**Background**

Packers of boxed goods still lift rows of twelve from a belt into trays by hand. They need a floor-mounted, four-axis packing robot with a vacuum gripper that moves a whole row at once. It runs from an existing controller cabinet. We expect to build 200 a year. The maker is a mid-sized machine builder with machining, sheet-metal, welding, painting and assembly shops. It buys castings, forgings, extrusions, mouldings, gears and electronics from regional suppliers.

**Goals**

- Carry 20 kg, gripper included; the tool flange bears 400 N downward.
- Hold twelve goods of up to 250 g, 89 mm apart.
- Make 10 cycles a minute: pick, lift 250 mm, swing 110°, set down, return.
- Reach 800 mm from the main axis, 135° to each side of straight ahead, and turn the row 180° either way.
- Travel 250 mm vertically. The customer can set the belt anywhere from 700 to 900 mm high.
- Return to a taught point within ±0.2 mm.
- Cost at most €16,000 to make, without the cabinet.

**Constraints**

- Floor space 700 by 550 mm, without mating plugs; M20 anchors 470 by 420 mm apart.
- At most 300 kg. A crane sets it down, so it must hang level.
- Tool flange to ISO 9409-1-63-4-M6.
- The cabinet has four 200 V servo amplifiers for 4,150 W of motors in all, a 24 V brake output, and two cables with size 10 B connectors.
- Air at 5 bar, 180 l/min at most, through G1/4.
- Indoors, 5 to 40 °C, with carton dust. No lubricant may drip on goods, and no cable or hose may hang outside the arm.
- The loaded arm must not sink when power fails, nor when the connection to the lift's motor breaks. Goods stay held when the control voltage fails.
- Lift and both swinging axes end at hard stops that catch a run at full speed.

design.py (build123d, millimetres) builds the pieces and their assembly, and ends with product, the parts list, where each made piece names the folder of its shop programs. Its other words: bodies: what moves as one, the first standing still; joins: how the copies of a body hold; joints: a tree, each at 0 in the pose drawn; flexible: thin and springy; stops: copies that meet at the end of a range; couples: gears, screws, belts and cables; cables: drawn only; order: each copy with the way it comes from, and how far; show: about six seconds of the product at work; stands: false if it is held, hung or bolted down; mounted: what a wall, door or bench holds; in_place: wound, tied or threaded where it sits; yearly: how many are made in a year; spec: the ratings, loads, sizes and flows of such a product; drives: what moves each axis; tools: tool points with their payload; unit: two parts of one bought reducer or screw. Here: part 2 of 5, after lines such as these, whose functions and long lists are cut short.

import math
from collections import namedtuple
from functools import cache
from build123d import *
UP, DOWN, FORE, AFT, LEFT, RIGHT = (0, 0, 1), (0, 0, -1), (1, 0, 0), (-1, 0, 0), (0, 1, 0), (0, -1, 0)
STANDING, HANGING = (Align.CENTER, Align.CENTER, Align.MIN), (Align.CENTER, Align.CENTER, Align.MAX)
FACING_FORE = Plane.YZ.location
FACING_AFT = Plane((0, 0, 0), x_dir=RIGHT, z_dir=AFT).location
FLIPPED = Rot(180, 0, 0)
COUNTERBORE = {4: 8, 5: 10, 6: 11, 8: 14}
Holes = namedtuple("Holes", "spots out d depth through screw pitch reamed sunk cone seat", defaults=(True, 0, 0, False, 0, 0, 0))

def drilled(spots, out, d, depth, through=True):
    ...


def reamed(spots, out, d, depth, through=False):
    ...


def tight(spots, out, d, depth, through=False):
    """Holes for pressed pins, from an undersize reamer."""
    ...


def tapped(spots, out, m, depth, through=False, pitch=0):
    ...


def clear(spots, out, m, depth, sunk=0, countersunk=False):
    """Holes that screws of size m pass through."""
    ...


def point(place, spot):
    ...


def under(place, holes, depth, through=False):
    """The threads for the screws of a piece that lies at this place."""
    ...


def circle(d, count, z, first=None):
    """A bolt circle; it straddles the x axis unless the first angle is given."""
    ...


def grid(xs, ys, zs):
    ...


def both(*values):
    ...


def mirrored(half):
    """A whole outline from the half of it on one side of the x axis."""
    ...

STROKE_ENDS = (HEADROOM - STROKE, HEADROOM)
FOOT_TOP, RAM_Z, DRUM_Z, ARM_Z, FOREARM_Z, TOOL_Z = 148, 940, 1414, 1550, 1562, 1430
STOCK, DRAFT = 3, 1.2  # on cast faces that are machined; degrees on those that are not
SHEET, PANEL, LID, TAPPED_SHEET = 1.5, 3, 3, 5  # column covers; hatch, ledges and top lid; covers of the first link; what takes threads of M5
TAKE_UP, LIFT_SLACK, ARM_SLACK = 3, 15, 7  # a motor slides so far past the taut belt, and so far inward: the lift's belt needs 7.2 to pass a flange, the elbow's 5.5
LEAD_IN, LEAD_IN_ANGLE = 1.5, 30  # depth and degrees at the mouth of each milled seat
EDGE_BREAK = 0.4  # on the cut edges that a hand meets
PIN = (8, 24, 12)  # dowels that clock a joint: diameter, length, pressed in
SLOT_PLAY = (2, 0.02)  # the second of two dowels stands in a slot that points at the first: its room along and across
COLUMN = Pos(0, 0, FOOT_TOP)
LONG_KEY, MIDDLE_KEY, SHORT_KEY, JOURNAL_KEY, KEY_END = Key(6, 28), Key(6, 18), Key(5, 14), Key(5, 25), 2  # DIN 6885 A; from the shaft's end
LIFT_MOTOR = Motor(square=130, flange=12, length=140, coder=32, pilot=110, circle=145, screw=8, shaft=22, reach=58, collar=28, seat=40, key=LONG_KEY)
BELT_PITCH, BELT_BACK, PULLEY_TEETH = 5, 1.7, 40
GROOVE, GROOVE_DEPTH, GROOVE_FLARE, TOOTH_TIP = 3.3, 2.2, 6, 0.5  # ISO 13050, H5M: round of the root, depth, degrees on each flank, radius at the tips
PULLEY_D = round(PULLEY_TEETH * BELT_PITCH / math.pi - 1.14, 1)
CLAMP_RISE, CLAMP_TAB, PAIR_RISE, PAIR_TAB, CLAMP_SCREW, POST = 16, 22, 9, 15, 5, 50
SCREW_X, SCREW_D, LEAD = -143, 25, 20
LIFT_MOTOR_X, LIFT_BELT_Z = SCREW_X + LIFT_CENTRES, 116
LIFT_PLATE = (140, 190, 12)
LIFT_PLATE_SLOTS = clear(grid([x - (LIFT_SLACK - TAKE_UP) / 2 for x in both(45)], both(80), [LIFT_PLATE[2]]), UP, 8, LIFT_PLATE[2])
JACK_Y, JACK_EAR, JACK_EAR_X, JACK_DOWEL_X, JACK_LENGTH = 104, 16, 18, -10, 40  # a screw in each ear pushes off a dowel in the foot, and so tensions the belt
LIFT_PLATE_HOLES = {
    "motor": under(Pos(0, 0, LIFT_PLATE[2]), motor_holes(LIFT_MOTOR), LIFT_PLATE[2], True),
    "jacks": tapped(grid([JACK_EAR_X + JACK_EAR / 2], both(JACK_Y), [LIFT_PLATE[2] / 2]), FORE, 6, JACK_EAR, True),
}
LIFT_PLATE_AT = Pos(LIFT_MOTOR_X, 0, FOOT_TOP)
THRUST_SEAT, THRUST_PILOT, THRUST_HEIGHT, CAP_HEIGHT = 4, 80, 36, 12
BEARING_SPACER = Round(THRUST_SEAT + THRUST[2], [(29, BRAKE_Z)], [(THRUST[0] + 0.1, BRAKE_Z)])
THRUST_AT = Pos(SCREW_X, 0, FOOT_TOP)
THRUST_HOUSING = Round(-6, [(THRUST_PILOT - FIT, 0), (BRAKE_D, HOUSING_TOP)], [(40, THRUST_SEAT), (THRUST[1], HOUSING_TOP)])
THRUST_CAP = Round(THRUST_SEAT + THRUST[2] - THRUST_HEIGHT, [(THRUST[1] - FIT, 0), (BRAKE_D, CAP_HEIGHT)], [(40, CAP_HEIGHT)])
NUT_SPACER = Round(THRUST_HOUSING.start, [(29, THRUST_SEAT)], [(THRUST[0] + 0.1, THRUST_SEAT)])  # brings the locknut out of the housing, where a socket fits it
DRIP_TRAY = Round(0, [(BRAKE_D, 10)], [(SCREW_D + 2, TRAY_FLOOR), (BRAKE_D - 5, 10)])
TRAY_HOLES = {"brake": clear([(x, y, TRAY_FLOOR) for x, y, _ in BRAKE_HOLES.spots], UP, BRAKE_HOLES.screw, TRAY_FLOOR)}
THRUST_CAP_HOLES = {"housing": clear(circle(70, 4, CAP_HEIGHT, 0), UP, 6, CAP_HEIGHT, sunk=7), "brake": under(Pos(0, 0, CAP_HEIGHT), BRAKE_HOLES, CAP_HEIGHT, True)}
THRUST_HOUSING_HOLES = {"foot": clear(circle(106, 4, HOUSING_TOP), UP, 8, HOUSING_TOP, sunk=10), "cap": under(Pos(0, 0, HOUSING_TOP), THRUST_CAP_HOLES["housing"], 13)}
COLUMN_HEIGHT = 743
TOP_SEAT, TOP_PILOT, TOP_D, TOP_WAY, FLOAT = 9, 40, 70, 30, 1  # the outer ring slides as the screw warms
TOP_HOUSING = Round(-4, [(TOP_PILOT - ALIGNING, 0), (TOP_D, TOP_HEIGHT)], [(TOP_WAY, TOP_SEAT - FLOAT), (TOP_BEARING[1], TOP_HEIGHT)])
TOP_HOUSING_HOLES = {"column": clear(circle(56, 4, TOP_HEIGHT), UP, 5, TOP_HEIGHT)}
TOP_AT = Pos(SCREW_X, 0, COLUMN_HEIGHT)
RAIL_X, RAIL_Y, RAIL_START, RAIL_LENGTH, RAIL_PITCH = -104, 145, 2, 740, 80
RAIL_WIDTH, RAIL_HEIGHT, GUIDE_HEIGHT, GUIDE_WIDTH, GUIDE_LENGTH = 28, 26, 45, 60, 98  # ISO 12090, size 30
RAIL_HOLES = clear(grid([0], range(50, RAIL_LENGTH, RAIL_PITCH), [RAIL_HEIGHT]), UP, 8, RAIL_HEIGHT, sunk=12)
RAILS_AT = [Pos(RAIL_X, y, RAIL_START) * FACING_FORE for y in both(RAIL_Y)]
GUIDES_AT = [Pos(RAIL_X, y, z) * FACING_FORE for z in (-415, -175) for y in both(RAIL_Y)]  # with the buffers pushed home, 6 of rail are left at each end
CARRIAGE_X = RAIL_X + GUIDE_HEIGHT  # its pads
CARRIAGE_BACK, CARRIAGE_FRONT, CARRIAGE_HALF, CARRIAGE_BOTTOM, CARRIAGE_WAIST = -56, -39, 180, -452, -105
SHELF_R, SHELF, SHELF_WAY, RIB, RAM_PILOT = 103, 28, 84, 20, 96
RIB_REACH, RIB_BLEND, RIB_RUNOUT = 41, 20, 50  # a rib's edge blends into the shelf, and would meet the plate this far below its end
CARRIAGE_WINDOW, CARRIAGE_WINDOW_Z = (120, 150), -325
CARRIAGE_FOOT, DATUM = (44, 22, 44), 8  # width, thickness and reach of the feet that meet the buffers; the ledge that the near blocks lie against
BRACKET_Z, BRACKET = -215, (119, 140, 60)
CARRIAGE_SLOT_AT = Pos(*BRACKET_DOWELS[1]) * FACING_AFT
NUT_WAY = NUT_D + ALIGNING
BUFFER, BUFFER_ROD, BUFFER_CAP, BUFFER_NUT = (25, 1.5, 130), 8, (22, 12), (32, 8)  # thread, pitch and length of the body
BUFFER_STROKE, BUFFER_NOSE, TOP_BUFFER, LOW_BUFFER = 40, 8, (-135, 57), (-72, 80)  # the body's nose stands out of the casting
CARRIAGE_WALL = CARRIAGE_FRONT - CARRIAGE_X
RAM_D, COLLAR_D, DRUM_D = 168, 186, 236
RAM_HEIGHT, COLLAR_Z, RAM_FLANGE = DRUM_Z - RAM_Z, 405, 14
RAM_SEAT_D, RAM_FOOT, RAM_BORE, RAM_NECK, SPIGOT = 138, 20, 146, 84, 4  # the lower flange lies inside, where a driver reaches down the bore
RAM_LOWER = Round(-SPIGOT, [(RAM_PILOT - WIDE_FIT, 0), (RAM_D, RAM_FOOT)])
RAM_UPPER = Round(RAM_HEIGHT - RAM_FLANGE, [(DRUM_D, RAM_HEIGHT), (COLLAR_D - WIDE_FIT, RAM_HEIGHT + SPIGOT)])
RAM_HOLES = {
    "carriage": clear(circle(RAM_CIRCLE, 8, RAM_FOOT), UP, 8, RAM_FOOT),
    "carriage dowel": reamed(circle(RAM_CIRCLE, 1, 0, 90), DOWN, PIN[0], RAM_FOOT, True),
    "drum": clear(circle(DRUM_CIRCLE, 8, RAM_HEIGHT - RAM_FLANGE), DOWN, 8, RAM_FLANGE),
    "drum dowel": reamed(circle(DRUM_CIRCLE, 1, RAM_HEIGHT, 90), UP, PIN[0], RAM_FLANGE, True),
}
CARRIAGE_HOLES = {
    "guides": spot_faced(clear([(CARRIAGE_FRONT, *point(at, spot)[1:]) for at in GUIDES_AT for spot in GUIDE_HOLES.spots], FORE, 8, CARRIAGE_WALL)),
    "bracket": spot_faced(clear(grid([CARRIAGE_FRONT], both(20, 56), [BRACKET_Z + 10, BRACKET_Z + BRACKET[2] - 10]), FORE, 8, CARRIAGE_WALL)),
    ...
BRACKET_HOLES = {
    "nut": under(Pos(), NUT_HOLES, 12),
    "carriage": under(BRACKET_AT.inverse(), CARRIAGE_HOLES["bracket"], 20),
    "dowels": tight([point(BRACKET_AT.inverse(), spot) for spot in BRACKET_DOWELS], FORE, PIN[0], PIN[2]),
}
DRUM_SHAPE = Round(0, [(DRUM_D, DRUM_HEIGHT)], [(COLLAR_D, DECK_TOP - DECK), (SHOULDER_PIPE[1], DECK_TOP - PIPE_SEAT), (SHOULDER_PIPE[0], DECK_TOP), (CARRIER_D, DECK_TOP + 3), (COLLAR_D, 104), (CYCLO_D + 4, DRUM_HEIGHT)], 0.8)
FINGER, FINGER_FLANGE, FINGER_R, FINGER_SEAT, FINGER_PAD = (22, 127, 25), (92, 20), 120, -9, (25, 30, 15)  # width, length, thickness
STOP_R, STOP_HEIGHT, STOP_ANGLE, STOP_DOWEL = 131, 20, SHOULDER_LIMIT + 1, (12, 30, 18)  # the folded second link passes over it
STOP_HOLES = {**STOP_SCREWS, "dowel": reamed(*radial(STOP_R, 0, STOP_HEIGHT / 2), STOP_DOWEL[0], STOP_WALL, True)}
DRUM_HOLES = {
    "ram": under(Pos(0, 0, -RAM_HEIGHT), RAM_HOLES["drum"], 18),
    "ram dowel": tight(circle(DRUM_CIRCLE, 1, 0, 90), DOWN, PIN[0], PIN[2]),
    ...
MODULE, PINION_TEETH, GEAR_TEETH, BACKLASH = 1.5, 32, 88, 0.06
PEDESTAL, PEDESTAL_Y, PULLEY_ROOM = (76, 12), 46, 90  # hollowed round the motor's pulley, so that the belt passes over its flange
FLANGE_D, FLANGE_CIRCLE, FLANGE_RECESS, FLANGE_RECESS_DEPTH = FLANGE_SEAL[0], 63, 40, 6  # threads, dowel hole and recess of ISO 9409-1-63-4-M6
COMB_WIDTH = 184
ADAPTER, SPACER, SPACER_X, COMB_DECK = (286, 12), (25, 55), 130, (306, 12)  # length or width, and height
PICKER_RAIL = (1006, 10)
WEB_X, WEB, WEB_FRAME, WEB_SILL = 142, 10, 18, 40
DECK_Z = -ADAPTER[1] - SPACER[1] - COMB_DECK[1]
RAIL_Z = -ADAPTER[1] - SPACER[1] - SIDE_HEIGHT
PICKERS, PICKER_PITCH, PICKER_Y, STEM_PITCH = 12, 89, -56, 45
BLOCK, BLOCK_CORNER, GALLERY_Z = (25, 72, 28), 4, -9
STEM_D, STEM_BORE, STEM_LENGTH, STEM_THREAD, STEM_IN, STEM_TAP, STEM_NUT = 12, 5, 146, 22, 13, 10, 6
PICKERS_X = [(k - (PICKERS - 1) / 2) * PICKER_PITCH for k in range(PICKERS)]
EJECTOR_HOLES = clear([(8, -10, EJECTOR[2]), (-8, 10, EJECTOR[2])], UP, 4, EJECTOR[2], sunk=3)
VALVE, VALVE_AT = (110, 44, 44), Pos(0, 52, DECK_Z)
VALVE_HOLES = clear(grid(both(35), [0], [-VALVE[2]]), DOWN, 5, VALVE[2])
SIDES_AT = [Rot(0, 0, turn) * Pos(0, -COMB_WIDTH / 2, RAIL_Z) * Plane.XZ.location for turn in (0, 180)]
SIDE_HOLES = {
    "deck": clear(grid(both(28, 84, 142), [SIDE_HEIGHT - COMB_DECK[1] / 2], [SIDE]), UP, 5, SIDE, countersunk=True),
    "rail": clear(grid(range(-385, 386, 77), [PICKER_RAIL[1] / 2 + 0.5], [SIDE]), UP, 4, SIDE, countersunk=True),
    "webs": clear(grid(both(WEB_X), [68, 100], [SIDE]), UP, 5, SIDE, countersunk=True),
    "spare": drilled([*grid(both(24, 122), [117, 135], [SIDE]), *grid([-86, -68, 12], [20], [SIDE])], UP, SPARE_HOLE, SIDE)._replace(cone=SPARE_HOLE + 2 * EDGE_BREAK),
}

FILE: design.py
ADAPTER_HOLES = {
    "flange": clear(circle(FLANGE_CIRCLE, 4, 0), DOWN, 6, ADAPTER[1]),
    "dowel": tight(circle(FLANGE_CIRCLE, 1, ADAPTER[1], 0), UP, 6, ADAPTER[1], True),
    "spacers": clear(grid(both(SPACER_X - 5, SPACER_X + 5), both(0, 80), [ADAPTER[1]]), UP, 5, ADAPTER[1]),
}
SPACER_HOLES = {
    "adapter": tapped([(x - SPACER_X, y, SPACER[1]) for x, y, _ in ADAPTER_HOLES["spacers"].spots if x > 0], UP, 5, 10),
    "deck": tapped(grid([0], both(0, 72), [0]), DOWN, 6, 10),
    "hoses": drilled(grid([SPACER[0] / 2], both(22, 56), [33]), FORE, 24, SPACER[0]),
}
COMB_DECK_HOLES = {
    "spacers": clear([(x, y, 0) for x in both(SPACER_X) for _, y, _ in SPACER_HOLES["deck"].spots], DOWN, 6, COMB_DECK[1]),
    "valve": under(Pos(0, 0, -DECK_Z) * VALVE_AT, VALVE_HOLES, COMB_DECK[1], True),
    **{name: under(Pos(0, 0, -DECK_Z) * at, SIDE_HOLES["deck"], 12) for name, at in zip(("near edge", "far edge"), SIDES_AT)},
}
WEB_HOLES = {name: tapped([(way[0] * COMB_WIDTH / 2, y - WEB_SILL, WEB / 2) for x, y, _ in SIDE_HOLES["webs"].spots if x > 0], way, 5, 12) for name, way in (("near edge", AFT), ("far edge", FORE))}
PICKER_RAIL_HOLES = {
    "nozzles": drilled(grid(PICKERS_X, [PICKER_Y], [PICKER_RAIL[1]]), UP, 8.5, PICKER_RAIL[1]),
    "pickers": clear([(at + x, PICKER_Y + y, PICKER_RAIL[1]) for at in PICKERS_X for x, y, _ in EJECTOR_HOLES.spots], UP, 4, PICKER_RAIL[1]),
    **{name: under(Pos(0, 0, -RAIL_Z) * at, SIDE_HOLES["rail"], 12) for name, at in zip(("near edge", "far edge"), SIDES_AT)},
}
BLOCK_HOLES = {
    "ejector": under(Pos(), EJECTOR_HOLES, 10),
    "nozzle": reamed([(0, 0, 0)], UP, 8, 1 - GALLERY_Z),
    "stems": tapped(grid([0], both(STEM_PITCH / 2), [-BLOCK[2]]), DOWN, STEM_D, STEM_IN + 2, pitch=1),
    "gallery": drilled([(0, -BLOCK[1] / 2, GALLERY_Z)], RIGHT, 5, 57, False),
    "plug": tapped([(0, -BLOCK[1] / 2, GALLERY_Z)], RIGHT, 6, 8),
}

# ---------------------------------------------------------------- Column and its covers

HALF, REAR, SEAM, FACET, FRONT, FRONT_HALF = 200, -279, -126, 92, 117, 155  # inside the covers
HOOD_Z, HOOD_KNEE, HOOD_BROW, COVER_HEIGHT, GAP = 724, 778, -223, 872, 1
ROOF_Z = COVER_HEIGHT - SHEET
LAND_Y, LAND, COLUMN_WALL, WEB_FACE, WEB_BACK, SOLE, CROWN, CROWN_FRONT = 108, 18, 8, -215, -222, 20, 16, -107
COLUMN_FRONT = [(WEB_FACE, 55), (RAIL_X - LAND + 2, LAND_Y), (RAIL_X + STOCK, LAND_Y)]
COLUMN_BACK = [(REAR, 180), (REAR + 16, 180), (REAR + 24, HALF - COLUMN_WALL), (RAIL_X - LAND, HALF - COLUMN_WALL), (RAIL_X - LAND, 115), (WEB_BACK, 59)]
RAIL_SEATS = [(RAIL_WIDTH / 2 - RAIL_Y, -HALF), (RAIL_Y - RAIL_WIDTH / 2 - 1, HALF)]
FRONT_COVER_LINE = mirrored([(SEAM + GAP, -HALF), (FACET, -HALF), (FRONT, -FRONT_HALF)])
HOOD_LINE = [(SEAM, ROOF_Z), (HOOD_BROW, ROOF_Z), (REAR, HOOD_KNEE), (REAR, HOOD_Z)]
HOOD_SIDE = [(SEAM, HOOD_Z), (SEAM, ROOF_Z - SHEET), (HOOD_BROW - 2.5, ROOF_Z - SHEET), (REAR - SHEET, HOOD_KNEE), (REAR - SHEET, HOOD_Z)]
HOOD_FOLD, RELIEF, CORNER_GAP = HOOD_BROW + 5, 2, 0.5
RAM_WAY, TONGUE, CAP_HOLE, CAP_D = 174, 200, 60, 76
WIPER, WIPER_D, WIPER_FLATS, WIPER_GRIP = 5, 186, 178, 2
LEDGE, LEDGE_AT = (184, 34, 3), Pos(-32, -107, ROOF_Z - PANEL)  # the hood's tongue lies on two strips under the cover top
LEDGES_AT = [LEDGE_AT, Pos(LEDGE_AT.position.X, -LEDGE_AT.position.Y, ROOF_Z) * FLIPPED]
TONGUE_HOLES = clear(grid([-44], both(95), [COVER_HEIGHT]), UP, 4, SHEET)
LEDGE_HOLES = {"tongue": under(LEDGE_AT.inverse(), TONGUE_HOLES._replace(spots=TONGUE_HOLES.spots[:1]), PANEL, True)}
LIP, LIP_END = 3, -100
LIP_OUTLINE = [(LIP_END, -HALF + 1), (LIP_END, -HALF - 5), (FACET + 2, -HALF - 5), (136, -FRONT_HALF)]
COVER_SCREW_Z = COLUMN_HEIGHT - CROWN / 2
COVER_WASHER = (5.3, 15, 1.2)  # ISO 7093, under the front cover's lowest screws
SIDES = (("near side", RIGHT), ("far side", LEFT))
FRONT_COVER_HOLES = {name: clear(grid([SEAM + 11], [way[1] * (HALF + SHEET)], [12, 373, COVER_SCREW_Z]), way, 5, SHEET) for name, way in SIDES}
HOOD_HOLES = {name: clear(grid([REAR + 10, SEAM - 14], [way[1] * (HALF + SHEET)], [COVER_SCREW_Z]), way, 5, SHEET) for name, way in SIDES}
REAR_COVER_AT = Pos(REAR, 0, 0) * FACING_AFT
BATTERY, BATTERY_WELL, BATTERY_AT = (96, 96, 8), (74, 74, 62), Pos(-116, 470, SHEET)
BATTERY_HOLES = clear(grid(both(42), both(42), [BATTERY[2]]), UP, 3, BATTERY[2])
BATTERY_CLAMP_AT = BATTERY_AT * Pos(70, 0, -SHEET) * Rot(0, 0, -90) * FLIPPED
BATTERY_LOOP = (25, 62, 320)  # y of the lead's falling and rising leg, and height of its bight
REAR_COVER_HOLES = {
    "column": clear([*grid(both(189), [12, 397, 708], [SHEET]), (-189, 540, SHEET)], UP, 5, SHEET),
    "battery": clear(under(BATTERY_AT, BATTERY_HOLES, SHEET).spots, UP, 3, SHEET),
    "clamp": clear([point(BATTERY_CLAMP_AT, (0, 0, -SHEET))], UP, CLAMP_SCREW, SHEET),
}
BOARD, BOARD_POST, BOARD_AT = (80, 56, 1.6), 10, Pos(WEB_BACK, 0, 500) * FACING_AFT
BOARD_HOLES = Holes(grid(both(35), both(23), [BOARD[2]]), UP, 3.2, BOARD[2], screw=3)
BOARD_PLUGS = {"battery": (-20, 17), "upper switch": (14, 17), "lower switch": (20, -17), "socket": (-12, -17)}
SWITCH_PAST, SWITCH_GAP = 3, 2  # they see the nut bracket so far past the stroke, and across this gap
SWITCH_Z = [RAM_Z - FOOT_TOP + BRACKET_Z + z for z in (BRACKET[2] + STROKE_ENDS[1] + SWITCH_PAST, STROKE_ENDS[0] - SWITCH_PAST)]
SWITCH_REACH = CARRIAGE_X - BRACKET[0] - SWITCH_GAP - WEB_BACK
LEAD_WAY = 25
DOWEL = (8, 30, 14)  # diameter, length, sunk in the foot
COLUMN_DOWELS = grid([-194], both(160), [0])
COLUMN_SLOT_AT = Pos(*COLUMN_DOWELS[1]) * Rot(0, 0, 90) * FLIPPED
# With hood, front cover and comb off, the slide down and the arm folded to the front, the robot hangs plumb from a spreader by two lugs.
# The bare column is hoisted by eyebolts in their threads
LIFTING_LUG, LIFTING_EYE, LIFTING_EYE_AT, LIFTING_Y = (120, 35, 25), (22, 27), (-40, 92), 180  # length, height and thickness of its sole; bore and outer radius
LIFTING_LUGS_AT = [Pos(0, y + LIFTING_LUG[2] / 2, COLUMN_HEIGHT) * Plane.XZ.location for y in both(LIFTING_Y)]
LIFTING_LUG_HOLES = {"column": clear(grid([-210, -155], [LIFTING_LUG[1]], [LIFTING_LUG[2] / 2]), LEFT, 12, LIFTING_LUG[1])}
COLUMN_HOLES = {
    "foot": clear([*grid([-236, -150], both(166), [SOLE]), *grid([-250], both(45), [SOLE])], UP, 12, SOLE),
    "dowel": reamed(COLUMN_DOWELS[:1], DOWN, DOWEL[0], SOLE, True),
    "lead": drilled([(-250, 0, 0)], DOWN, LEAD_WAY, SOLE),
    "fixture": drilled(grid([WEB_FACE], both(36), [90, 620]), FORE, 6.6, WEB_FACE - WEB_BACK),
    **{name: under(at, RAIL_HOLES, LAND, True) for name, at in zip(("near rail", "far rail"), RAILS_AT)},
    "top bearing": under(TOP_AT, TOP_HOUSING_HOLES["column"], CROWN, True),
    **{name: under(at, LIFTING_LUG_HOLES["column"], CROWN, True) for name, at in zip(("near lug", "far lug"), LIFTING_LUGS_AT)},
    "buffers": tapped(grid([TOP_BUFFER[0]], both(TOP_BUFFER[1]), [COLUMN_HEIGHT - CROWN]), DOWN, BUFFER[0], CROWN, True, BUFFER[1]),
    "switches": tapped(grid([WEB_BACK], [0], SWITCH_Z), AFT, 12, WEB_FACE - WEB_BACK, True, pitch=1),
    "board": under(BOARD_AT, BOARD_HOLES, WEB_FACE - WEB_BACK, True),
    "rear cover": under(REAR_COVER_AT, REAR_COVER_HOLES["column"], 10),
    **{"front cover, " + name: under(Pos(), holes, 10) for name, holes in FRONT_COVER_HOLES.items()},
    **{"hood, " + name: under(Pos(), holes, 10) for name, holes in HOOD_HOLES.items()},
}
HARNESS_Y, HARNESS_Z, HARNESS_X = -191, 650, 20  # the bracket for the fixed end of the cable loop
HARNESS_SHEET, HARNESS_WIDTH = TAPPED_SHEET, 60
HANG = (72, HARNESS_Y + POST + CLAMP_RISE)  # where the loop hangs down from the bracket
HARNESS_LINE = [(RAIL_X + HARNESS_SHEET, HARNESS_Y + 28), (RAIL_X + HARNESS_SHEET, HARNESS_Y), (HANG[0] - CLAMP_TAB + 12, HARNESS_Y)]
HARNESS_HOLES = {
    "column": clear(grid([RAIL_X + HARNESS_SHEET], [HARNESS_Y + 17], both(18)), FORE, 5, HARNESS_SHEET, countersunk=True),
    "clamps": tapped(grid([HARNESS_X - CLAMP_TAB, HANG[0] - CLAMP_TAB], [HARNESS_Y], [0]), LEFT, CLAMP_SCREW, HARNESS_SHEET, True),
}
COLUMN_HOLES["harness bracket"] = under(Pos(0, 0, HARNESS_Z), HARNESS_HOLES["column"], 10)

# ---------------------------------------------------------------- Foot

FOOT_NECK = (141, -110)
FOOT_OUTLINE = mirrored([(-288, -204), (-264, -204), (-260, -211), (94, -211), (FOOT_NECK[0], -156), FOOT_NECK, (188, FOOT_NECK[1])])
FOOT_ROOM = mirrored([(-272, -192), (-168, -192), (-154, -202), (90, -202), (132, -153), (132, -101), (171, -101)])
BOX_HALF, BOX_TOP, BOX_FACE, BOX_STEP, FOOT_FACE = 152, 134, -356, -282, 182
FOOT_ROOF, FOOT_WALL, FOOT_RIB_Y, FOOT_RIB = 16, 9, 104, 36
LUG, LUG_BLEND, FOOT_COVE, ANCHOR_HOLE, ANCHORS = 22, 5, 14, 22, ([-311, 159], both(210))
LUGS = [[(-345, 146), (-345, 222), (-332, 235), (-244, 235), (-222, 205), (-280, 198), (-280, 146)], [(36, 205), (58, 235), (172, 235), (186, 221), (186, 105), (136, 105), (136, 155), (92, 205)]]
NOTCH, NOTCH_AT = (64, 36, 8), (-206, -199, 82)  # width, height, corner; the middle of its floor
NOTCH_SILL = 10  # its lower edge runs out at 45 degrees
PLUG_PLATE, PLUG_WINDOW, PLUG_PLATE_AT = (276, 94, 6), (236, 60, 10), Pos(BOX_FACE, 0, 58) * FACING_AFT
SOCKETS_AT = [Pos(x, 0, TAPPED_SHEET) for x in (72, -26)]
SOCKET_CUT, SOCKET_DEPTH, AIR_AT = (66, 36), 22, Pos(-96, 12, TAPPED_SHEET)
# Each earth lead has a flush press-in stud or a screw of its own, with a ring lug and a serrated washer
EARTH_STUD, EARTH_LUG, LOCK_WASHER, LUG_BARREL, LUG_MOUTH = (5, 16), (5.3, 10, 1), (5.3, 10, 0.6), 5, (9.2, 0, 11)
AIR_PORT = 13.157  # ISO 228, G1/4
SOCKET_HOLES = clear(grid(both(41.5), both(16), [5]), UP, 4, 5)  # EN 175301-801, size 10 B
PLUG_PLATE_HOLES = {
    "foot": clear(grid(both(0, 129), both(39), [TAPPED_SHEET]), UP, 5, TAPPED_SHEET),
    **{name: under(at, SOCKET_HOLES, TAPPED_SHEET, True) for name, at in zip(("power socket", "signal socket"), SOCKETS_AT)},
    "air inlet": drilled([tuple(AIR_AT.position)], UP, 16.5, TAPPED_SHEET),
    "earth": reamed(grid(range(-76, -109, -16), [-14], [TAPPED_SHEET]), UP, EARTH_STUD[0], TAPPED_SHEET, True),
}
HATCH, HATCH_WINDOW, HATCH_AT = (196, 120, 8), (144, 104, 10), Pos(FOOT_FACE, 0, 76) * FACING_FORE  # the window takes a forearm
HATCH_HOLES = {"foot": clear(grid(both(82), both(38), [PANEL]), UP, 8, PANEL)}
HAND_HOLE = (42, 236, 12)
BOX_LID_LENGTH, BOX_LID_DROP, BOX_LID_AT = 68, 24, Pos(-321, 0, BOX_TOP)
BOX_LID_LINE = [(BOX_HALF, -BOX_LID_DROP), (BOX_HALF, 0), (-BOX_HALF, 0), (-BOX_HALF, -BOX_LID_DROP)]
BOX_LID_HOLES = {"foot": clear(grid(both(16), both(126), [SHEET]), UP, 5, SHEET)}
GUARD_AT, PILASTER = Pos(0, 0, 8) * FLIPPED, (12, 24, 3)  # a sheet closes the foot from below, screwed to slim pilasters that stand out of the walls
PILASTERS_AT = [*(Pos(-264, y) * Rot(0, 0, 90) for y in both(170)), *(Pos(x, y) for x in (-90, 72) for y in both(193))]
GUARD_OUTLINE = mirrored([(-343, -140), (-269, -140), (-269, -189), (-166, -189), (-152, -199), (88, -199), (129, -151), (129, -98), (168, -98)])
GUARD_HOLES = {"foot": clear([point(at, (0, 0, SHEET)) for at in PILASTERS_AT], UP, 5, SHEET)}
PULLEY_WAY, HARNESS_WAY, MOTOR_LEAD_AT, BRAKE_LEAD_AT = (92, 80, 30), 40, (94, -124), (-122, -82)
HARNESS_WAY_AT = Pos(HARNESS_X, HARNESS_Y + CLAMP_RISE, FOOT_TOP)
FOOT_HOLES = {
    "anchors": drilled(grid(*ANCHORS, [LUG]), UP, ANCHOR_HOLE, LUG)._replace(cone=ANCHOR_HOLE + 2 * EDGE_BREAK),
    "column": under(COLUMN, COLUMN_HOLES["foot"], FOOT_ROOF, True),
    "dowels": tight([point(COLUMN, spot) for spot in COLUMN_DOWELS], UP, DOWEL[0], FOOT_ROOF, True),
    "leads": drilled([point(COLUMN, COLUMN_HOLES["lead"].spots[0]), (*MOTOR_LEAD_AT, FOOT_TOP), (*BRAKE_LEAD_AT, FOOT_TOP)], UP, LEAD_WAY, FOOT_ROOF),
    "thrust housing": under(THRUST_AT, THRUST_HOUSING_HOLES["foot"], FOOT_ROOF, True),
    "motor plate": under(LIFT_PLATE_AT, LIFT_PLATE_SLOTS, FOOT_ROOF, True),
    "buffers": tapped(grid([LOW_BUFFER[0]], both(LOW_BUFFER[1]), [FOOT_TOP]), UP, BUFFER[0], FOOT_ROOF, True, BUFFER[1]),
    "jacks": tight(grid([LIFT_MOTOR_X + JACK_DOWEL_X], both(JACK_Y), [FOOT_TOP]), UP, PIN[0], PIN[2]),
    "box lid": under(BOX_LID_AT, BOX_LID_HOLES["foot"], 10, True),
    "guard": under(GUARD_AT, GUARD_HOLES["foot"], 11),
    "earth": tapped([(MOTOR_LEAD_AT[0] - 38, MOTOR_LEAD_AT[1] - 7, FOOT_TOP)], UP, 5, 10),
    "connector plate": under(PLUG_PLATE_AT, PLUG_PLATE_HOLES["foot"], 13, True),
    "hatch": under(HATCH_AT, HATCH_HOLES["foot"], 14, True),
}


# ================================================================ Features


def outline(points, radius=0, plane=Plane.XY):
    """A polygon with rounded corners."""
    turn = sum(a[0] * b[1] - a[1] * b[0] for a, b in zip(points, [*points[1:], points[0]]))
    with BuildSketch(plane) as sketch:
        Polygon(*(points if turn > 0 else points[::-1]), align=None)
        if radius:
            fillet(sketch.vertices(), radius)
    return sketch.sketch


def oblong(length, width, corner, at=Pos()):
    with BuildSketch(Plane(at)) as sketch:
        RectangleRounded(length, width, corner)
    return sketch.sketch


def disc(d, at=Pos()):
    with BuildSketch(Plane(at)) as sketch:
        Circle(d / 2)
    return sketch.sketch


def dowel_slot(d, at):
    with BuildSketch(Plane(at)) as sketch:
        SlotOverall(d + SLOT_PLAY[0], d + SLOT_PLAY[1])
    return sketch.sketch


def nosed(back, radius, at=Pos(), corner=12):
    """A half round about the origin, drawn out backward to a square end."""
    with BuildSketch(Plane(at)) as sketch:
        with BuildLine():
            FilletPolyline((0, radius), (-back, radius), (-back, -radius), (0, -radius), radius=corner)
            ThreePointArc((0, -radius), (radius, 0), (0, radius))
        make_face()
    return sketch.sketch


def folded(line, thickness, plane=Plane.XY):
    """The section of a sheet whose inside follows a line that turns left, bent at a radius of its thickness."""
    with BuildSketch(plane) as sketch:
        with BuildLine():
            FilletPolyline(*line, radius=thickness)
            offset(amount=thickness, side=Side.RIGHT)
        make_face()
    return sketch.sketch


def contour(shape, inside=False):
    """(radius, height) along one side of a round piece, with a chamfer on every outer corner."""
    steps, way, edge = (shape.inside, -1, shape.edge) if inside else (shape.outside, 1, shape.edge)
    points, low = [], shape.start
    for k, (d, high) in enumerate(steps):
        free = [not 0 <= n < len(steps) or way * (d - steps[n][0]) > 3 * edge for n in (k - 1, k + 1)]
        ramp = edge if k and abs(d - steps[k - 1][0]) < edge else 0
        points += [(d / 2 - way * edge, low), (d / 2, low + edge)] if free[0] else [(d / 2, low + ramp)]
        points += [(d / 2, high - edge), (d / 2 - way * edge, high)] if free[1] else [(d / 2, high)]
        low = high
    return points or [(0, shape.start), (0, shape.outside[-1][1])]


def half_section(shape):
    return outline(contour(shape) + contour(shape, inside=True)[::-1], plane=Plane.XZ)


def drill_depth(holes):
    """How deep the drill's full diameter goes: past the thread, or past the reamer."""
    return holes.depth + (1 if holes.through else 3 * holes.pitch + 2 * holes.reamed)


def drill_size(holes):
    return round(round(holes.d, 1) - holes.pitch - (0.25 if holes.d > 13 else 0.2) * holes.reamed, 2)


def seat_size(holes):
    return holes.seat or COUNTERBORE[holes.screw]


def drill(*patterns):
    """Drills, counterbores, countersinks, reams or taps each pattern in the part that is being built."""
    tools = []
    for holes in patterns:
        r, core, end = holes.d / 2, drill_size(holes) / 2, drill_depth(holes)
        if holes.sunk:
            mouth = [(seat_size(holes) / 2, 1), (seat_size(holes) / 2, -holes.sunk), (r, -holes.sunk)]
        else:
            mouth = [(holes.cone / 2 + 1, 1), (r, r - holes.cone / 2)] if holes.cone else [(r, 1)]
        step = [(r, -holes.depth), (core, -holes.depth)] if core < r else []
        floor = [(r, -end), (0, -end)] if holes.through else [*step, (core, -end), (0, -end - 0.6 * core)]
        with BuildPart(mode=Mode.PRIVATE) as tool:
            revolve(outline([(0, 1), *mouth, *floor], plane=Plane.XZ), Axis.Z)
        tools += [Plane(spot, z_dir=holes.out) * tool.solid() for spot in holes.spots]
    add(tools, mode=Mode.SUBTRACT, clean=False)


def lead_in(d, at):
    """Chamfers the mouth of a milled seat that opens along the place's z axis."""
    with Locations(at):
        Cone(d / 2, d / 2 + LEAD_IN * math.tan(math.radians(LEAD_IN_ANGLE)), LEAD_IN, align=HANGING, mode=Mode.SUBTRACT)


def outermost(part, way):
    """The flat face that lies farthest out in a direction."""
    axis = Axis((0, 0, 0), way)
    return part.faces().filter_by(axis).group_by(axis)[-1].sort_by(SortBy.AREA)[-1]


def break_edges(*outlines):
    """Chamfers these edges, or those of these faces, in the part that is being built."""
    chamfer([edge for shape in outlines for edge in shape.edges()], EDGE_BREAK)


def cut_edges(part):
    """The edges on both sides of a bent sheet, less those of bends and reliefs."""
    bends = part.faces().filter_by(GeomType.CYLINDER).edges().filter_by(GeomType.LINE)
    return [edge for edge in part.edges() if edge not in bends and edge.length > 5 * RELIEF]


def keyway(shaft, key, length, at=Pos()):
    """The keyway through a hub, on its +x side."""
    with Locations(at):
        Box(shaft / 2 + key.width / 2 - 0.2, key.width, length, align=(Align.MIN, Align.CENTER, Align.MIN), mode=Mode.SUBTRACT)


def key_place(shaft, key, end):
    """Where the key lies in a shaft that ends at this height."""
    return Pos(shaft / 2 - key.width / 2 - 0.5, 0, end + KEY_END + key.length / 2) * FACING_FORE


def key_outline(key, at=Pos()):
    with BuildSketch(Plane(at)) as sketch:
        SlotOverall(key.length, key.width, rotation=90)
    return sketch.sketch


def tooth_gaps(teeth):
    """The gaps of a 20 degree involute gear with a tooth on +x."""
    pitch = MODULE * teeth / 2
    base, root = pitch * math.cos(math.radians(20)), pitch - 1.25 * MODULE
    involute = lambda r: math.tan(math.acos(min(base / r, 1))) - math.acos(min(base / r, 1))
    half = lambda r: (math.pi * MODULE / 2 + BACKLASH) / (2 * pitch) + involute(r) - involute(pitch)
    flank = [(r * math.cos(half(r)), r * math.sin(half(r))) for r in (root + 0.4 * MODULE * k for k in range(7))]
    with BuildSketch() as gap:
        with BuildLine():
            upper, lower = Spline(*flank), Spline(*[(x, -y) for x, y in flank])
            Line(upper @ 0, lower @ 0)
            Line(upper @ 1, lower @ 1)
        make_face()
    with BuildSketch() as gaps:
        with PolarLocations(0, teeth, 180 / teeth):
            add(gap.sketch)
    return gaps.sketch


def pulley_teeth():
    """The rim of a toothed pulley with a groove on +x: round roots, flared flanks and rounded tips."""
    root, flare = PULLEY_D / 2 - GROOVE_DEPTH + GROOVE / 2, math.radians(GROOVE_FLARE)
    x, y = root - GROOVE / 2 * math.sin(flare), GROOVE / 2 * math.cos(flare)
    mouth = (x + GROOVE_DEPTH, y + GROOVE_DEPTH * math.tan(flare))
    with BuildSketch() as groove:
        with BuildLine():
            Polyline(*mirrored([(x, y), mouth]))
            ThreePointArc((x, -y), (root - GROOVE / 2, 0), (x, y))
        make_face()
    with BuildSketch() as teeth:
        Circle(PULLEY_D / 2)
        with PolarLocations(0, PULLEY_TEETH):
            add(groove.sketch, mode=Mode.SUBTRACT)
        fillet([v for v in teeth.vertices() if math.hypot(v.X, v.Y) > PULLEY_D / 2 - 0.01], TOOTH_TIP)
    return teeth.sketch


def evenly(rows, count=36):
    """Rows at even steps, on curves that pass through the given ones and never overshoot them."""
    steps = [math.hypot(b[0] - a[0], b[1] - a[1]) for a, b in zip(rows, rows[1:])]
    rates = [[(v - u) / h for u, v in zip(a, b)] for a, b, h in zip(rows, rows[1:], steps)]
    slopes = [rates[0], *([2 * p * q / (p + q) if p * q > 0 else 0 for p, q in zip(a, b)] for a, b in zip(rates, rates[1:])), rates[-1]]
    for i in range(count):
        s, k = i * sum(steps) / (count - 1), 0
        while k < len(steps) - 1 and s > steps[k]:
            s, k = s - steps[k], k + 1
        t, h = s / steps[k], steps[k]
        yield [(1 + 2 * t) * (1 - t) ** 2 * a + t * (1 - t) ** 2 * h * p + t * t * (3 - 2 * t) * b + t * t * (t - 1) * h * q for a, b, p, q in zip(rows[k], rows[k + 1], slopes[k], slopes[k + 1])]


def arm_section(x, half, low, high, r_low, r_high):
    """Across the first link: back and underside fall away from the parting in its middle."""
    fall = half * math.tan(math.radians(DRAFT))
    with BuildSketch(Plane.YZ.offset(x)) as section:
        Polygon((0, low), (half, low + fall), (half, high - fall), (0, high), (-half, high - fall), (-half, low + fall), align=None)
        for height, radius in ((low + fall, r_low), (high - fall, r_high)):
            fillet([v for v in section.vertices() if abs(abs(v.X) - half) + abs(v.Y - height) < 0.001], radius)
    return section.sketch


def pedestals(at):
    """The plan of the two ribs that carry a motor's plate."""
    with BuildSketch(Plane(at)) as plan:
        with GridLocations(0, 2 * PEDESTAL_Y, 1, 2):
            RectangleRounded(*PEDESTAL, 4)
        Circle(PULLEY_ROOM / 2, mode=Mode.SUBTRACT)
    return plan.sketch


def barrel(low, profile, radius, at=Pos()):
    """The half section of a joint's barrel, its knees blended."""
    with BuildSketch(Plane(at * Plane.XZ.location)) as section:
        Polygon((0, low), (profile[0][0], low), *profile, (0, profile[-1][1]), align=None)
        fillet([v for v in section.vertices() if low < v.Y < profile[-1][1]], radius)
    return section.sketch


# ================================================================ Foot and column


@cache
def foot_skin():
    floor = Plane.XY.offset(-STOCK)
    with BuildPart() as walls:
        with BuildSketch(floor) as plan:
            add(outline(FOOT_OUTLINE))
            corners = plan.vertices()
            coves = [v for v in corners if math.dist((v.X, -abs(v.Y)), FOOT_NECK) < 1]
            fillet(corners - ShapeList(coves), 5)
            fillet([plan.vertices().sort_by_distance(v)[0] for v in coves], FOOT_COVE)
        extrude(amount=FOOT_TOP + 2 * STOCK, taper=DRAFT)
        extrude(outline(mirrored([(BOX_FACE - 2 * STOCK, -BOX_HALF), (BOX_STEP + 20, -BOX_HALF)]), 10, floor), BOX_TOP + 2 * STOCK, taper=DRAFT)
        fillet([walls.edges().sort_by_distance((FOOT_OUTLINE[0][0], y, BOX_TOP / 2))[0] for y in both(BOX_HALF)], LUG_BLEND)
    with BuildPart() as lugs:
        for lug in LUGS:
            for side in (1, -1):
                extrude(outline([(x, side * y) for x, y in lug], 4, floor), LUG + STOCK, taper=DRAFT)
        break_edges(*lugs.faces().group_by(Axis.Z)[-1])
        extrude(lugs.faces().group_by(Axis.Z)[-1], 2 * LUG_BLEND, taper=DRAFT)
    with BuildPart() as skin:
        add(walls.part)
        extrude(oblong(900, 600, 1, floor.location), LUG + STOCK)
        fillet(skin.faces().filter_by_position(Axis.Z, LUG - 1, LUG + 1)[0].inner_wires()[0].edges(), LUG_BLEND)
        add(walls.part + lugs.part, mode=Mode.INTERSECT)
    return skin.part


@cache
def foot_room():
    """The core: the hollow with two ribs and six pilasters, and the ways through the roof"""
    floor = Plane.XY.offset(-STOCK)
    with BuildPart() as room:
        extrude(outline(FOOT_ROOM, 8, floor), FOOT_TOP - FOOT_ROOF + STOCK, taper=DRAFT)
        for y in both(FOOT_RIB_Y):
            extrude(oblong(360, 10, 4, Pos(-68, y, FOOT_TOP - FOOT_ROOF) * FLIPPED), FOOT_RIB, taper=1.5, mode=Mode.SUBTRACT)
        fillet(room.edges().group_by(Axis.Z)[-1], 4)
        with BuildPart() as box:
            extrude(outline(mirrored([(BOX_FACE + 10, FOOT_WALL - BOX_HALF), (BOX_STEP + 26, FOOT_WALL - BOX_HALF)]), 8, floor), BOX_TOP - 10 + STOCK, taper=DRAFT)
            fillet(box.edges().group_by(Axis.Z)[-1], 4)
        for at in PILASTERS_AT:
            extrude(oblong(*PILASTER, GUARD_AT * at * FLIPPED), FOOT_TOP - FOOT_ROOF, taper=-DRAFT, mode=Mode.SUBTRACT)
        below = Pos(0, 0, -FOOT_ROOF - 1)
        for way in (oblong(*HAND_HOLE, below * BOX_LID_AT), oblong(*PULLEY_WAY, below * LIFT_PLATE_AT), disc(THRUST_PILOT - 5, below * THRUST_AT), disc(HARNESS_WAY - 5, below * HARNESS_WAY_AT)):
            extrude(way, FOOT_ROOF + 1 + STOCK, taper=2)
    return room.part


@cache
def make_foot():
    with BuildPart() as foot:
        add(foot_skin())
        # Sole, top, both ends and the step for the lid
        milled = [(BOX_FACE, 0), (FOOT_FACE, 0), (FOOT_FACE, FOOT_TOP), (BOX_STEP, FOOT_TOP), (BOX_STEP, BOX_TOP), (BOX_FACE, BOX_TOP)]
        extrude(outline(milled, plane=Plane.XZ), 300, both=True, mode=Mode.INTERSECT)
        break_edges(*(outermost(foot, way) for way in (UP, DOWN, FORE, AFT)))
        add(foot_room(), mode=Mode.SUBTRACT)
        extrude(disc(THRUST_PILOT, THRUST_AT), -FOOT_ROOF - 1, mode=Mode.SUBTRACT)
        lead_in(THRUST_PILOT, THRUST_AT)
        extrude(disc(HARNESS_WAY, HARNESS_WAY_AT), -FOOT_ROOF - 1, mode=Mode.SUBTRACT)
        extrude(oblong(*PLUG_WINDOW, PLUG_PLATE_AT), -14, mode=Mode.SUBTRACT)
        extrude(oblong(*HATCH_WINDOW, HATCH_AT), -15, mode=Mode.SUBTRACT)
        extrude(oblong(*NOTCH, Pos(*NOTCH_AT) * Plane.XZ.location), 14, mode=Mode.SUBTRACT)
        with BuildSketch(Plane(Pos(*NOTCH_AT) * Plane.XZ.location * Pos(0, -NOTCH[1] / 2, NOTCH_SILL + 1))):
            SlotOverall(NOTCH[0], 2 * NOTCH_SILL)
        extrude(amount=0.2 - NOTCH_SILL, taper=45, mode=Mode.SUBTRACT)
        drill(*FOOT_HOLES.values())
    return foot.part


@cache
def column_casting(stock=2 * STOCK):
    """Two side walls and two rail lands, joined by a folded web, a sole and a crown."""
    floor, height = Plane.XY.offset(-stock), COLUMN_HEIGHT + 2 * stock
    with BuildPart() as casting:
        with BuildSketch(floor) as section:
            add(outline(mirrored([*COLUMN_FRONT, (RAIL_X + STOCK, HALF), (REAR, HALF)])))
            fillet(section.vertices().filter_by_position(Axis.X, WEB_FACE - 1, RAIL_X), 8)
        extrude(amount=height)
        with BuildSketch(Plane.XY.offset(COLUMN_HEIGHT - CROWN)):
            add(outline(mirrored([(WEB_BACK, LAND_Y + 2), (CROWN_FRONT, LAND_Y + 2)])))
        extrude(amount=CROWN + stock)
        with BuildPart(mode=Mode.SUBTRACT) as bay:
            extrude(outline(mirrored([(REAR - 20, COLUMN_BACK[0][1]), *COLUMN_BACK[1:]]), 5, Plane.XY.offset(SOLE)), COLUMN_HEIGHT - SOLE - CROWN)
            fillet(bay.edges().group_by(Axis.Z)[0] + bay.edges().group_by(Axis.Z)[-1], 3)
    return casting.part


@cache
def make_column():
    with BuildPart() as column:
        add(column_casting())
        Box(700, 700, COLUMN_HEIGHT, align=STANDING, mode=Mode.INTERSECT)
        # Rail seats: the near rail lies against a shoulder, the far one is aligned to it
        for inner, outer in RAIL_SEATS:
            extrude(outline([(RAIL_X, inner), (RAIL_X + 5, inner), (RAIL_X + 5, outer), (RAIL_X, outer)]), COLUMN_HEIGHT, mode=Mode.SUBTRACT)
        extrude(disc(TOP_PILOT, TOP_AT), -CROWN, mode=Mode.SUBTRACT)
        lead_in(TOP_PILOT, TOP_AT)
        extrude(dowel_slot(DOWEL[0], COLUMN_SLOT_AT), -SOLE, mode=Mode.SUBTRACT)
        drill(*COLUMN_HOLES.values())
    return column.part


def lifting_lug_blank():
    (length, height, _), (x, y), r = LIFTING_LUG, LIFTING_EYE_AT, LIFTING_EYE[1]
    toe, knee = (RAIL_X, 0), (RAIL_X - 30, height)

    def tangent(start, side):
        angle = math.atan2(start[1] - y, start[0] - x) + side * math.acos(r / math.dist(start, (x, y)))
        return x + r * math.cos(angle), y + r * math.sin(angle)

    with BuildSketch() as blank:
        with BuildLine():
            Polyline(tangent(knee, -1), knee, (RAIL_X - length, height), (RAIL_X - length, 0), toe, tangent(toe, 1))
            ThreePointArc(tangent(toe, 1), (x, y + r), tangent(knee, -1))
        make_face()
        fillet(blank.vertices().sort_by_distance(knee)[0], 20)
        with Locations(LIFTING_EYE_AT):
            Circle(LIFTING_EYE[0] / 2, mode=Mode.SUBTRACT)
    return blank.sketch


@cache
def make_lifting_lug():
    with BuildPart() as lug:
        extrude(lifting_lug_blank(), LIFTING_LUG[2], dir=UP)
        drill(*LIFTING_LUG_HOLES.values())
    return lug.part


@cache
def make_front_cover():
    with BuildPart() as cover:
        extrude(folded(FRONT_COVER_LINE, SHEET, Plane.XY.offset(LIP)), ROOF_Z - LIP, dir=UP)
        break_edges(*(outermost(cover, way).edges().sort_by(Axis.X)[0] for way in (LEFT, RIGHT)))
        drill(*FRONT_COVER_HOLES.values())
    return cover.part


@cache
def make_cover_top():
    with BuildPart() as top:
        with BuildSketch() as plan:
            add(outline(FRONT_COVER_LINE))
            offset(amount=SHEET)
            split(bisect_by=Plane.YZ.offset(SEAM + GAP))
            Circle(RAM_WAY / 2, mode=Mode.SUBTRACT)
            with Locations((GAP, 0)):
                Rectangle(-2 * SEAM, TONGUE + 2 * GAP, align=(Align.MAX, Align.CENTER), mode=Mode.SUBTRACT)
        extrude(plan.sketch, SHEET)
        break_edges(outermost(top, UP))
    return top.part


@cache
def make_cover_ledge():
    with BuildPart() as ledge:
        extrude(oblong(*LEDGE), PANEL)
        drill(*LEDGE_HOLES.values())
    return ledge.part


@cache
def make_cover_lip():
    with BuildPart() as lip:
        inner = [(FRONT - 4, -FRONT_HALF + 1), (FACET - 2, -HALF + 1)]
        extrude(outline(mirrored([*inner, *LIP_OUTLINE]), 2), LIP)
        break_edges(outermost(lip, UP))
    return lip.part


def hood_tongue(plane=Plane.XY):
    """The part of the hood's roof that reaches round the back of the ram."""
    with BuildSketch(plane) as tongue:
        Rectangle(-SEAM, TONGUE, align=(Align.MAX, Align.CENTER))
        Circle(RAM_WAY / 2, mode=Mode.SUBTRACT)
    return tongue.sketch


@cache
def make_hood():
    with BuildPart() as hood:
        extrude(folded(HOOD_LINE, SHEET, Plane.XZ), HALF - CORNER_GAP, both=True)
        # The sides fold down from the roof, with a relief at the end of each fold
        for side in (1, -1):
            edge = [(HOOD_FOLD - RELIEF, HALF - SHEET - 1), (HOOD_FOLD, HALF - SHEET - 1), (HOOD_FOLD, HALF - SHEET), (SEAM, HALF - SHEET), (SEAM, HALF), (HOOD_FOLD - RELIEF, HALF)]
            extrude(outline([(x, side * y) for x, y in edge], plane=Plane.XY.offset(ROOF_Z)), SHEET, mode=Mode.SUBTRACT)
        arch = [(HALF, ROOF_Z - 5), (HALF, ROOF_Z), (-HALF, ROOF_Z), (-HALF, ROOF_Z - 5)]
        extrude(folded(arch, SHEET, Plane.YZ.offset(HOOD_FOLD)), SEAM - HOOD_FOLD, dir=FORE)
        for y in (HALF, -HALF - SHEET):
            extrude(outline(HOOD_SIDE, plane=Plane.XZ.offset(y)), SHEET)
        extrude(hood_tongue(Plane.XY.offset(ROOF_Z)), SHEET)
        break_edges(*cut_edges(hood))
        extrude(disc(CAP_HOLE, Pos(SCREW_X, 0, ROOF_Z)), SHEET, mode=Mode.SUBTRACT)
        drill(*HOOD_HOLES.values(), TONGUE_HOLES)
    return hood.part


@cache
def make_wiper():
    """Half of the felt ring round the ram"""
    with BuildPart() as wiper:
        with BuildSketch():
            Circle(WIPER_D / 2)
            Rectangle(2 * WIPER_D, WIPER_FLATS, mode=Mode.INTERSECT)
            Circle(RAM_D / 2 - WIPER_GRIP, mode=Mode.SUBTRACT)
            split(bisect_by=Plane.YZ.offset(GAP))
        extrude(amount=WIPER)
    return wiper.part


def rear_cover_blank():
    with BuildSketch() as blank:
        with Locations((0, HOOD_Z / 2)):
            RectangleRounded(2 * HALF - 2, HOOD_Z - 2 * GAP, 3)
        with Locations(tuple(BATTERY_AT.position)[:2]):
            RectangleRounded(BATTERY_WELL[0] + 1, BATTERY_WELL[1] + 1, 6, mode=Mode.SUBTRACT)
    return blank.sketch


@cache
def make_rear_cover():
    with BuildPart() as cover:
        extrude(rear_cover_blank(), SHEET)
        break_edges(outermost(cover, UP))
        drill(*REAR_COVER_HOLES.values())
    return cover.part


def connector_plate_blank():
    with BuildSketch() as blank:
        RectangleRounded(*PLUG_PLATE)
        with Locations(*[(at.position.X, 0) for at in SOCKETS_AT]):
            RectangleRounded(*SOCKET_CUT, 2, mode=Mode.SUBTRACT)
    return blank.sketch


@cache
def make_connector_plate():
    with BuildPart() as plate:
        extrude(connector_plate_blank(), TAPPED_SHEET)
        drill(*PLUG_PLATE_HOLES.values())
    return plate.part


@cache
def make_belt_hatch():
    with BuildPart() as hatch:
        extrude(oblong(*HATCH), PANEL)
        drill(*HATCH_HOLES.values())
    return hatch.part


@cache
def make_floor_guard():
    with BuildPart() as guard:
        extrude(outline(GUARD_OUTLINE, 7), SHEET)
        drill(*GUARD_HOLES.values())
    return guard.part


@cache
def make_box_lid():
    with BuildPart() as lid:
        extrude(folded(BOX_LID_LINE, SHEET, Plane.YZ), BOX_LID_LENGTH / 2, both=True)
        break_edges(*cut_edges(lid))
        drill(*BOX_LID_HOLES.values())
    return lid.part


@cache
def make_harness_bracket():
    with BuildPart() as bracket:
        extrude(folded(HARNESS_LINE, HARNESS_SHEET), HARNESS_WIDTH / 2, both=True)
        drill(*HARNESS_HOLES.values())
    return bracket.part


# ================================================================ Lift


def motor_plate_blank(size, motor, slots, back, ahead, shift=0):
    """A plate with the motor's pilot bore, and slots by which the belt is fitted and tensioned; they run so far back and ahead from their screws."""
    with BuildSketch() as blank:
        with Locations((shift, 0)):
            RectangleRounded(size[0], size[1], 6)
        Circle(motor.pilot / 2 + 0.15, mode=Mode.SUBTRACT)
        with Locations(*[(x + (ahead - back) / 2, y) for x, y, _ in slots.spots]):
            SlotCenterToCenter(back + ahead, slots.d, mode=Mode.SUBTRACT)
    return blank.sketch

def lift_plate_blank():
    with BuildSketch() as blank:
        add(motor_plate_blank(LIFT_PLATE, LIFT_MOTOR, LIFT_PLATE_SLOTS, TAKE_UP, LIFT_SLACK))
        with Locations(*[(JACK_EAR_X, y) for y in both(JACK_Y - JACK_EAR / 2)]):
            RectangleRounded(JACK_EAR, 2 * JACK_EAR, 3)
    return blank.sketch


@cache
def make_lift_motor_plate():
    with BuildPart() as plate:
        extrude(lift_plate_blank(), LIFT_PLATE[2])
        drill(*LIFT_PLATE_HOLES.values())
    return plate.part


@cache
def make_thrust_housing():
    with BuildPart() as housing:
        revolve(half_section(THRUST_HOUSING), Axis.Z)
        drill(*THRUST_HOUSING_HOLES.values())
    return housing.part


@cache
def make_thrust_cap():
    with BuildPart() as cap:
        revolve(half_section(THRUST_CAP), Axis.Z)
        drill(*THRUST_CAP_HOLES.values())
    return cap.part


@cache
def make_top_housing():
    with BuildPart() as housing:
        revolve(half_section(TOP_HOUSING), Axis.Z)
        drill(*TOP_HOUSING_HOLES.values())
    return housing.part


@cache
def make_top_lid():
    with BuildPart() as lid:
        extrude(disc(TOP_D), PANEL)
        Hole(TOP_WAY / 2)
        drill(*TOP_HOUSING_HOLES.values())
    return lid.part


@cache
def make_bearing_spacer():
    with BuildPart() as spacer:
        revolve(half_section(BEARING_SPACER), Axis.Z)
    return spacer.part


@cache
def make_nut_spacer():
    with BuildPart() as spacer:
        revolve(half_section(NUT_SPACER), Axis.Z)
    return spacer.part


@cache
def make_drip_tray():
    with BuildPart() as tray:
        revolve(half_section(DRIP_TRAY), Axis.Z)
        drill(*TRAY_HOLES.values())
    return tray.part


@cache
def make_nut_bracket():
    with BuildPart() as bracket:
        with Locations((CARRIAGE_X - SCREW_X, 0)):
            Box(*BRACKET, align=(Align.MAX, Align.CENTER, Align.MIN))
        with Locations(FLIPPED):
            CounterSinkHole(NUT_WAY / 2, NUT_WAY / 2 + 0.5, counter_sink_angle=90)
        drill(*BRACKET_HOLES.values())
    return bracket.part


def carriage_pads():
    """(y, z, width, height) of the pads for the guide blocks and the nut bracket."""
    guides = [(at.position.Y - (at.position.Y < 0), at.position.Z, GUIDE_WIDTH + 2, 66) for at in GUIDES_AT]
    return [*guides, (0, BRACKET_Z + BRACKET[2] / 2, BRACKET[1], BRACKET[2] + 2)]


@cache
def carriage_casting():
    """A plate on the guide blocks, with a round shelf for the ram on two ribs, and two feet behind"""
    parting, top = Plane.YZ.offset(CARRIAGE_BACK), 2 * STOCK
    behind = Plane(Pos(CARRIAGE_BACK, 0, 0) * FACING_AFT)
    flipped = lambda half: [(y, z) for z, y in mirrored(half)]
    with BuildPart() as knee:
        extrude(outline(flipped([(top, SHELF_R), (CARRIAGE_BOTTOM + 3, SHELF_R), (CARRIAGE_BOTTOM + 3, SHELF_R - RIB), (-SHELF, SHELF_R - RIB)]), 5, parting), SHELF_R - CARRIAGE_BACK + 2, taper=DRAFT)
        extrude(outline(flipped([(top, SHELF_R), (-SHELF, SHELF_R)]), 5, behind), SHELF_R + CARRIAGE_BACK + 2, taper=DRAFT)
        ahead, below = SHELF_R + RIB_RUNOUT, CARRIAGE_BOTTOM - RIB_RUNOUT
        slope = [(CARRIAGE_FRONT, below), (RIB_REACH, -SHELF + 3), (ahead, -SHELF + 5.5), (ahead, below)]
        extrude(outline(slope, RIB_BLEND, Plane.XZ), SHELF_R + 5, both=True, mode=Mode.SUBTRACT)
        with BuildSketch(Plane.XY.offset(top)):
            Circle(SHELF_R + 1)
            Rectangle(-CARRIAGE_BACK, 2 * SHELF_R + 2, align=(Align.MAX, Align.CENTER))
        extrude(amount=CARRIAGE_BOTTOM - top, mode=Mode.INTERSECT)
    with BuildPart() as casting:
        extrude(outline(flipped([(top - 1, SHELF_R + 4), (CARRIAGE_WAIST, CARRIAGE_HALF), (CARRIAGE_BOTTOM, CARRIAGE_HALF)]), 8, parting), CARRIAGE_FRONT - CARRIAGE_BACK, taper=DRAFT)
        add(knee.part)
        extrude(oblong(*CARRIAGE_WINDOW, 30, Pos(CARRIAGE_FRONT + 1, 0, CARRIAGE_WINDOW_Z) * FACING_AFT), CARRIAGE_WALL + 1, taper=2, mode=Mode.SUBTRACT)
        for y, z, width, height in carriage_pads():
            ledge = DATUM * (y < 0)
            extrude(oblong(width + ledge, height, 5, Pos(CARRIAGE_BACK, y + ledge / 2, z) * FACING_AFT), CARRIAGE_BACK - CARRIAGE_X + STOCK, taper=5)
        for y in both(LOW_BUFFER[1]):
            extrude(oblong(*CARRIAGE_FOOT[:2], 4, Pos(CARRIAGE_BACK, y, CARRIAGE_BOTTOM + CARRIAGE_FOOT[1] / 2) * FACING_AFT), CARRIAGE_FOOT[2], taper=DRAFT)
    return casting.part


@cache
def make_carriage():
    with BuildPart() as carriage:
        add(carriage_casting())
        split(bisect_by=Plane.XY, keep=Keep.BOTTOM)
        for y, z, width, height in carriage_pads():
            extrude(oblong(width, height, 1, Pos(CARRIAGE_X, y, z) * FACING_AFT), STOCK, mode=Mode.SUBTRACT)
        extrude(disc(RAM_PILOT), -SPIGOT - 1, mode=Mode.SUBTRACT)
        extrude(disc(SHELF_WAY), -SHELF - 1, mode=Mode.SUBTRACT)
        lead_in(RAM_PILOT, Pos())
        extrude(dowel_slot(PIN[0], CARRIAGE_SLOT_AT), -CARRIAGE_WALL, mode=Mode.SUBTRACT)
        drill(*CARRIAGE_HOLES.values())
    return carriage.part


def ram_tube():
    """(radius, height) of the outside between the flanges."""
    tube, collar, neck = RAM_D / 2, COLLAR_D / 2, RAM_HEIGHT - RAM_FLANGE
    return [(tube, RAM_FOOT), (tube, COLLAR_Z - 3), (collar, COLLAR_Z), (collar, neck - 6), (collar + 1, neck - 5), (collar + 1, neck)]


def ram_room():
    """(radius, height) of the cored bore"""
    return [(RAM_NECK / 2, RAM_FOOT + STOCK), (RAM_SEAT_D / 2, RAM_FOOT + STOCK), (RAM_BORE / 2, RAM_FOOT + 12), (RAM_BORE / 2, COLLAR_Z), (COLLAR_D / 2 - 12, COLLAR_Z + 20)]


@cache
def make_ram():
    top, room = RAM_HEIGHT + SPIGOT, ram_room()
    with BuildPart() as ram:
        with BuildSketch(Plane.XZ):
            outside = [*contour(RAM_LOWER)[:-2], *ram_tube()[1:], *contour(RAM_UPPER)]
            Polygon(*outside, (room[-1][0], top), *room[:0:-1], (RAM_SEAT_D / 2, RAM_FOOT), (RAM_NECK / 2, RAM_FOOT), (RAM_NECK / 2, -SPIGOT), align=None)
        revolve(axis=Axis.Z)
        drill(*RAM_HOLES.values())
    return ram.part


# ================================================================ Shoulder


@cache
def make_drum():
    with BuildPart() as drum:
        revolve(half_section(DRUM_SHAPE), Axis.Z)
        drill(*DRUM_HOLES.values())
    return drum.part


def shoulder_stop_blank():
    with BuildSketch() as blank:
        Circle(STOP_R)
        Circle(DRUM_D / 2, mode=Mode.SUBTRACT)
        # Each end lies flat on the pad that meets it
        lean = math.radians(180 - STOP_ANGLE)
        apex = (FINGER[0] / 2 + FINGER_PAD[2]) / math.sin(lean)
        Polygon(*mirrored([(apex, 0), (apex + STOP_R, -STOP_R * math.tan(lean))]), align=None, mode=Mode.INTERSECT)
        fillet([v for v in blank.vertices() if abs(v.Y) > 1], 1.5)
    return blank.sketch


@cache
def make_shoulder_stop():
    with BuildPart() as stop:
        extrude(shoulder_stop_blank(), STOP_HEIGHT)
        drill(*STOP_HOLES.values())
    return stop.part
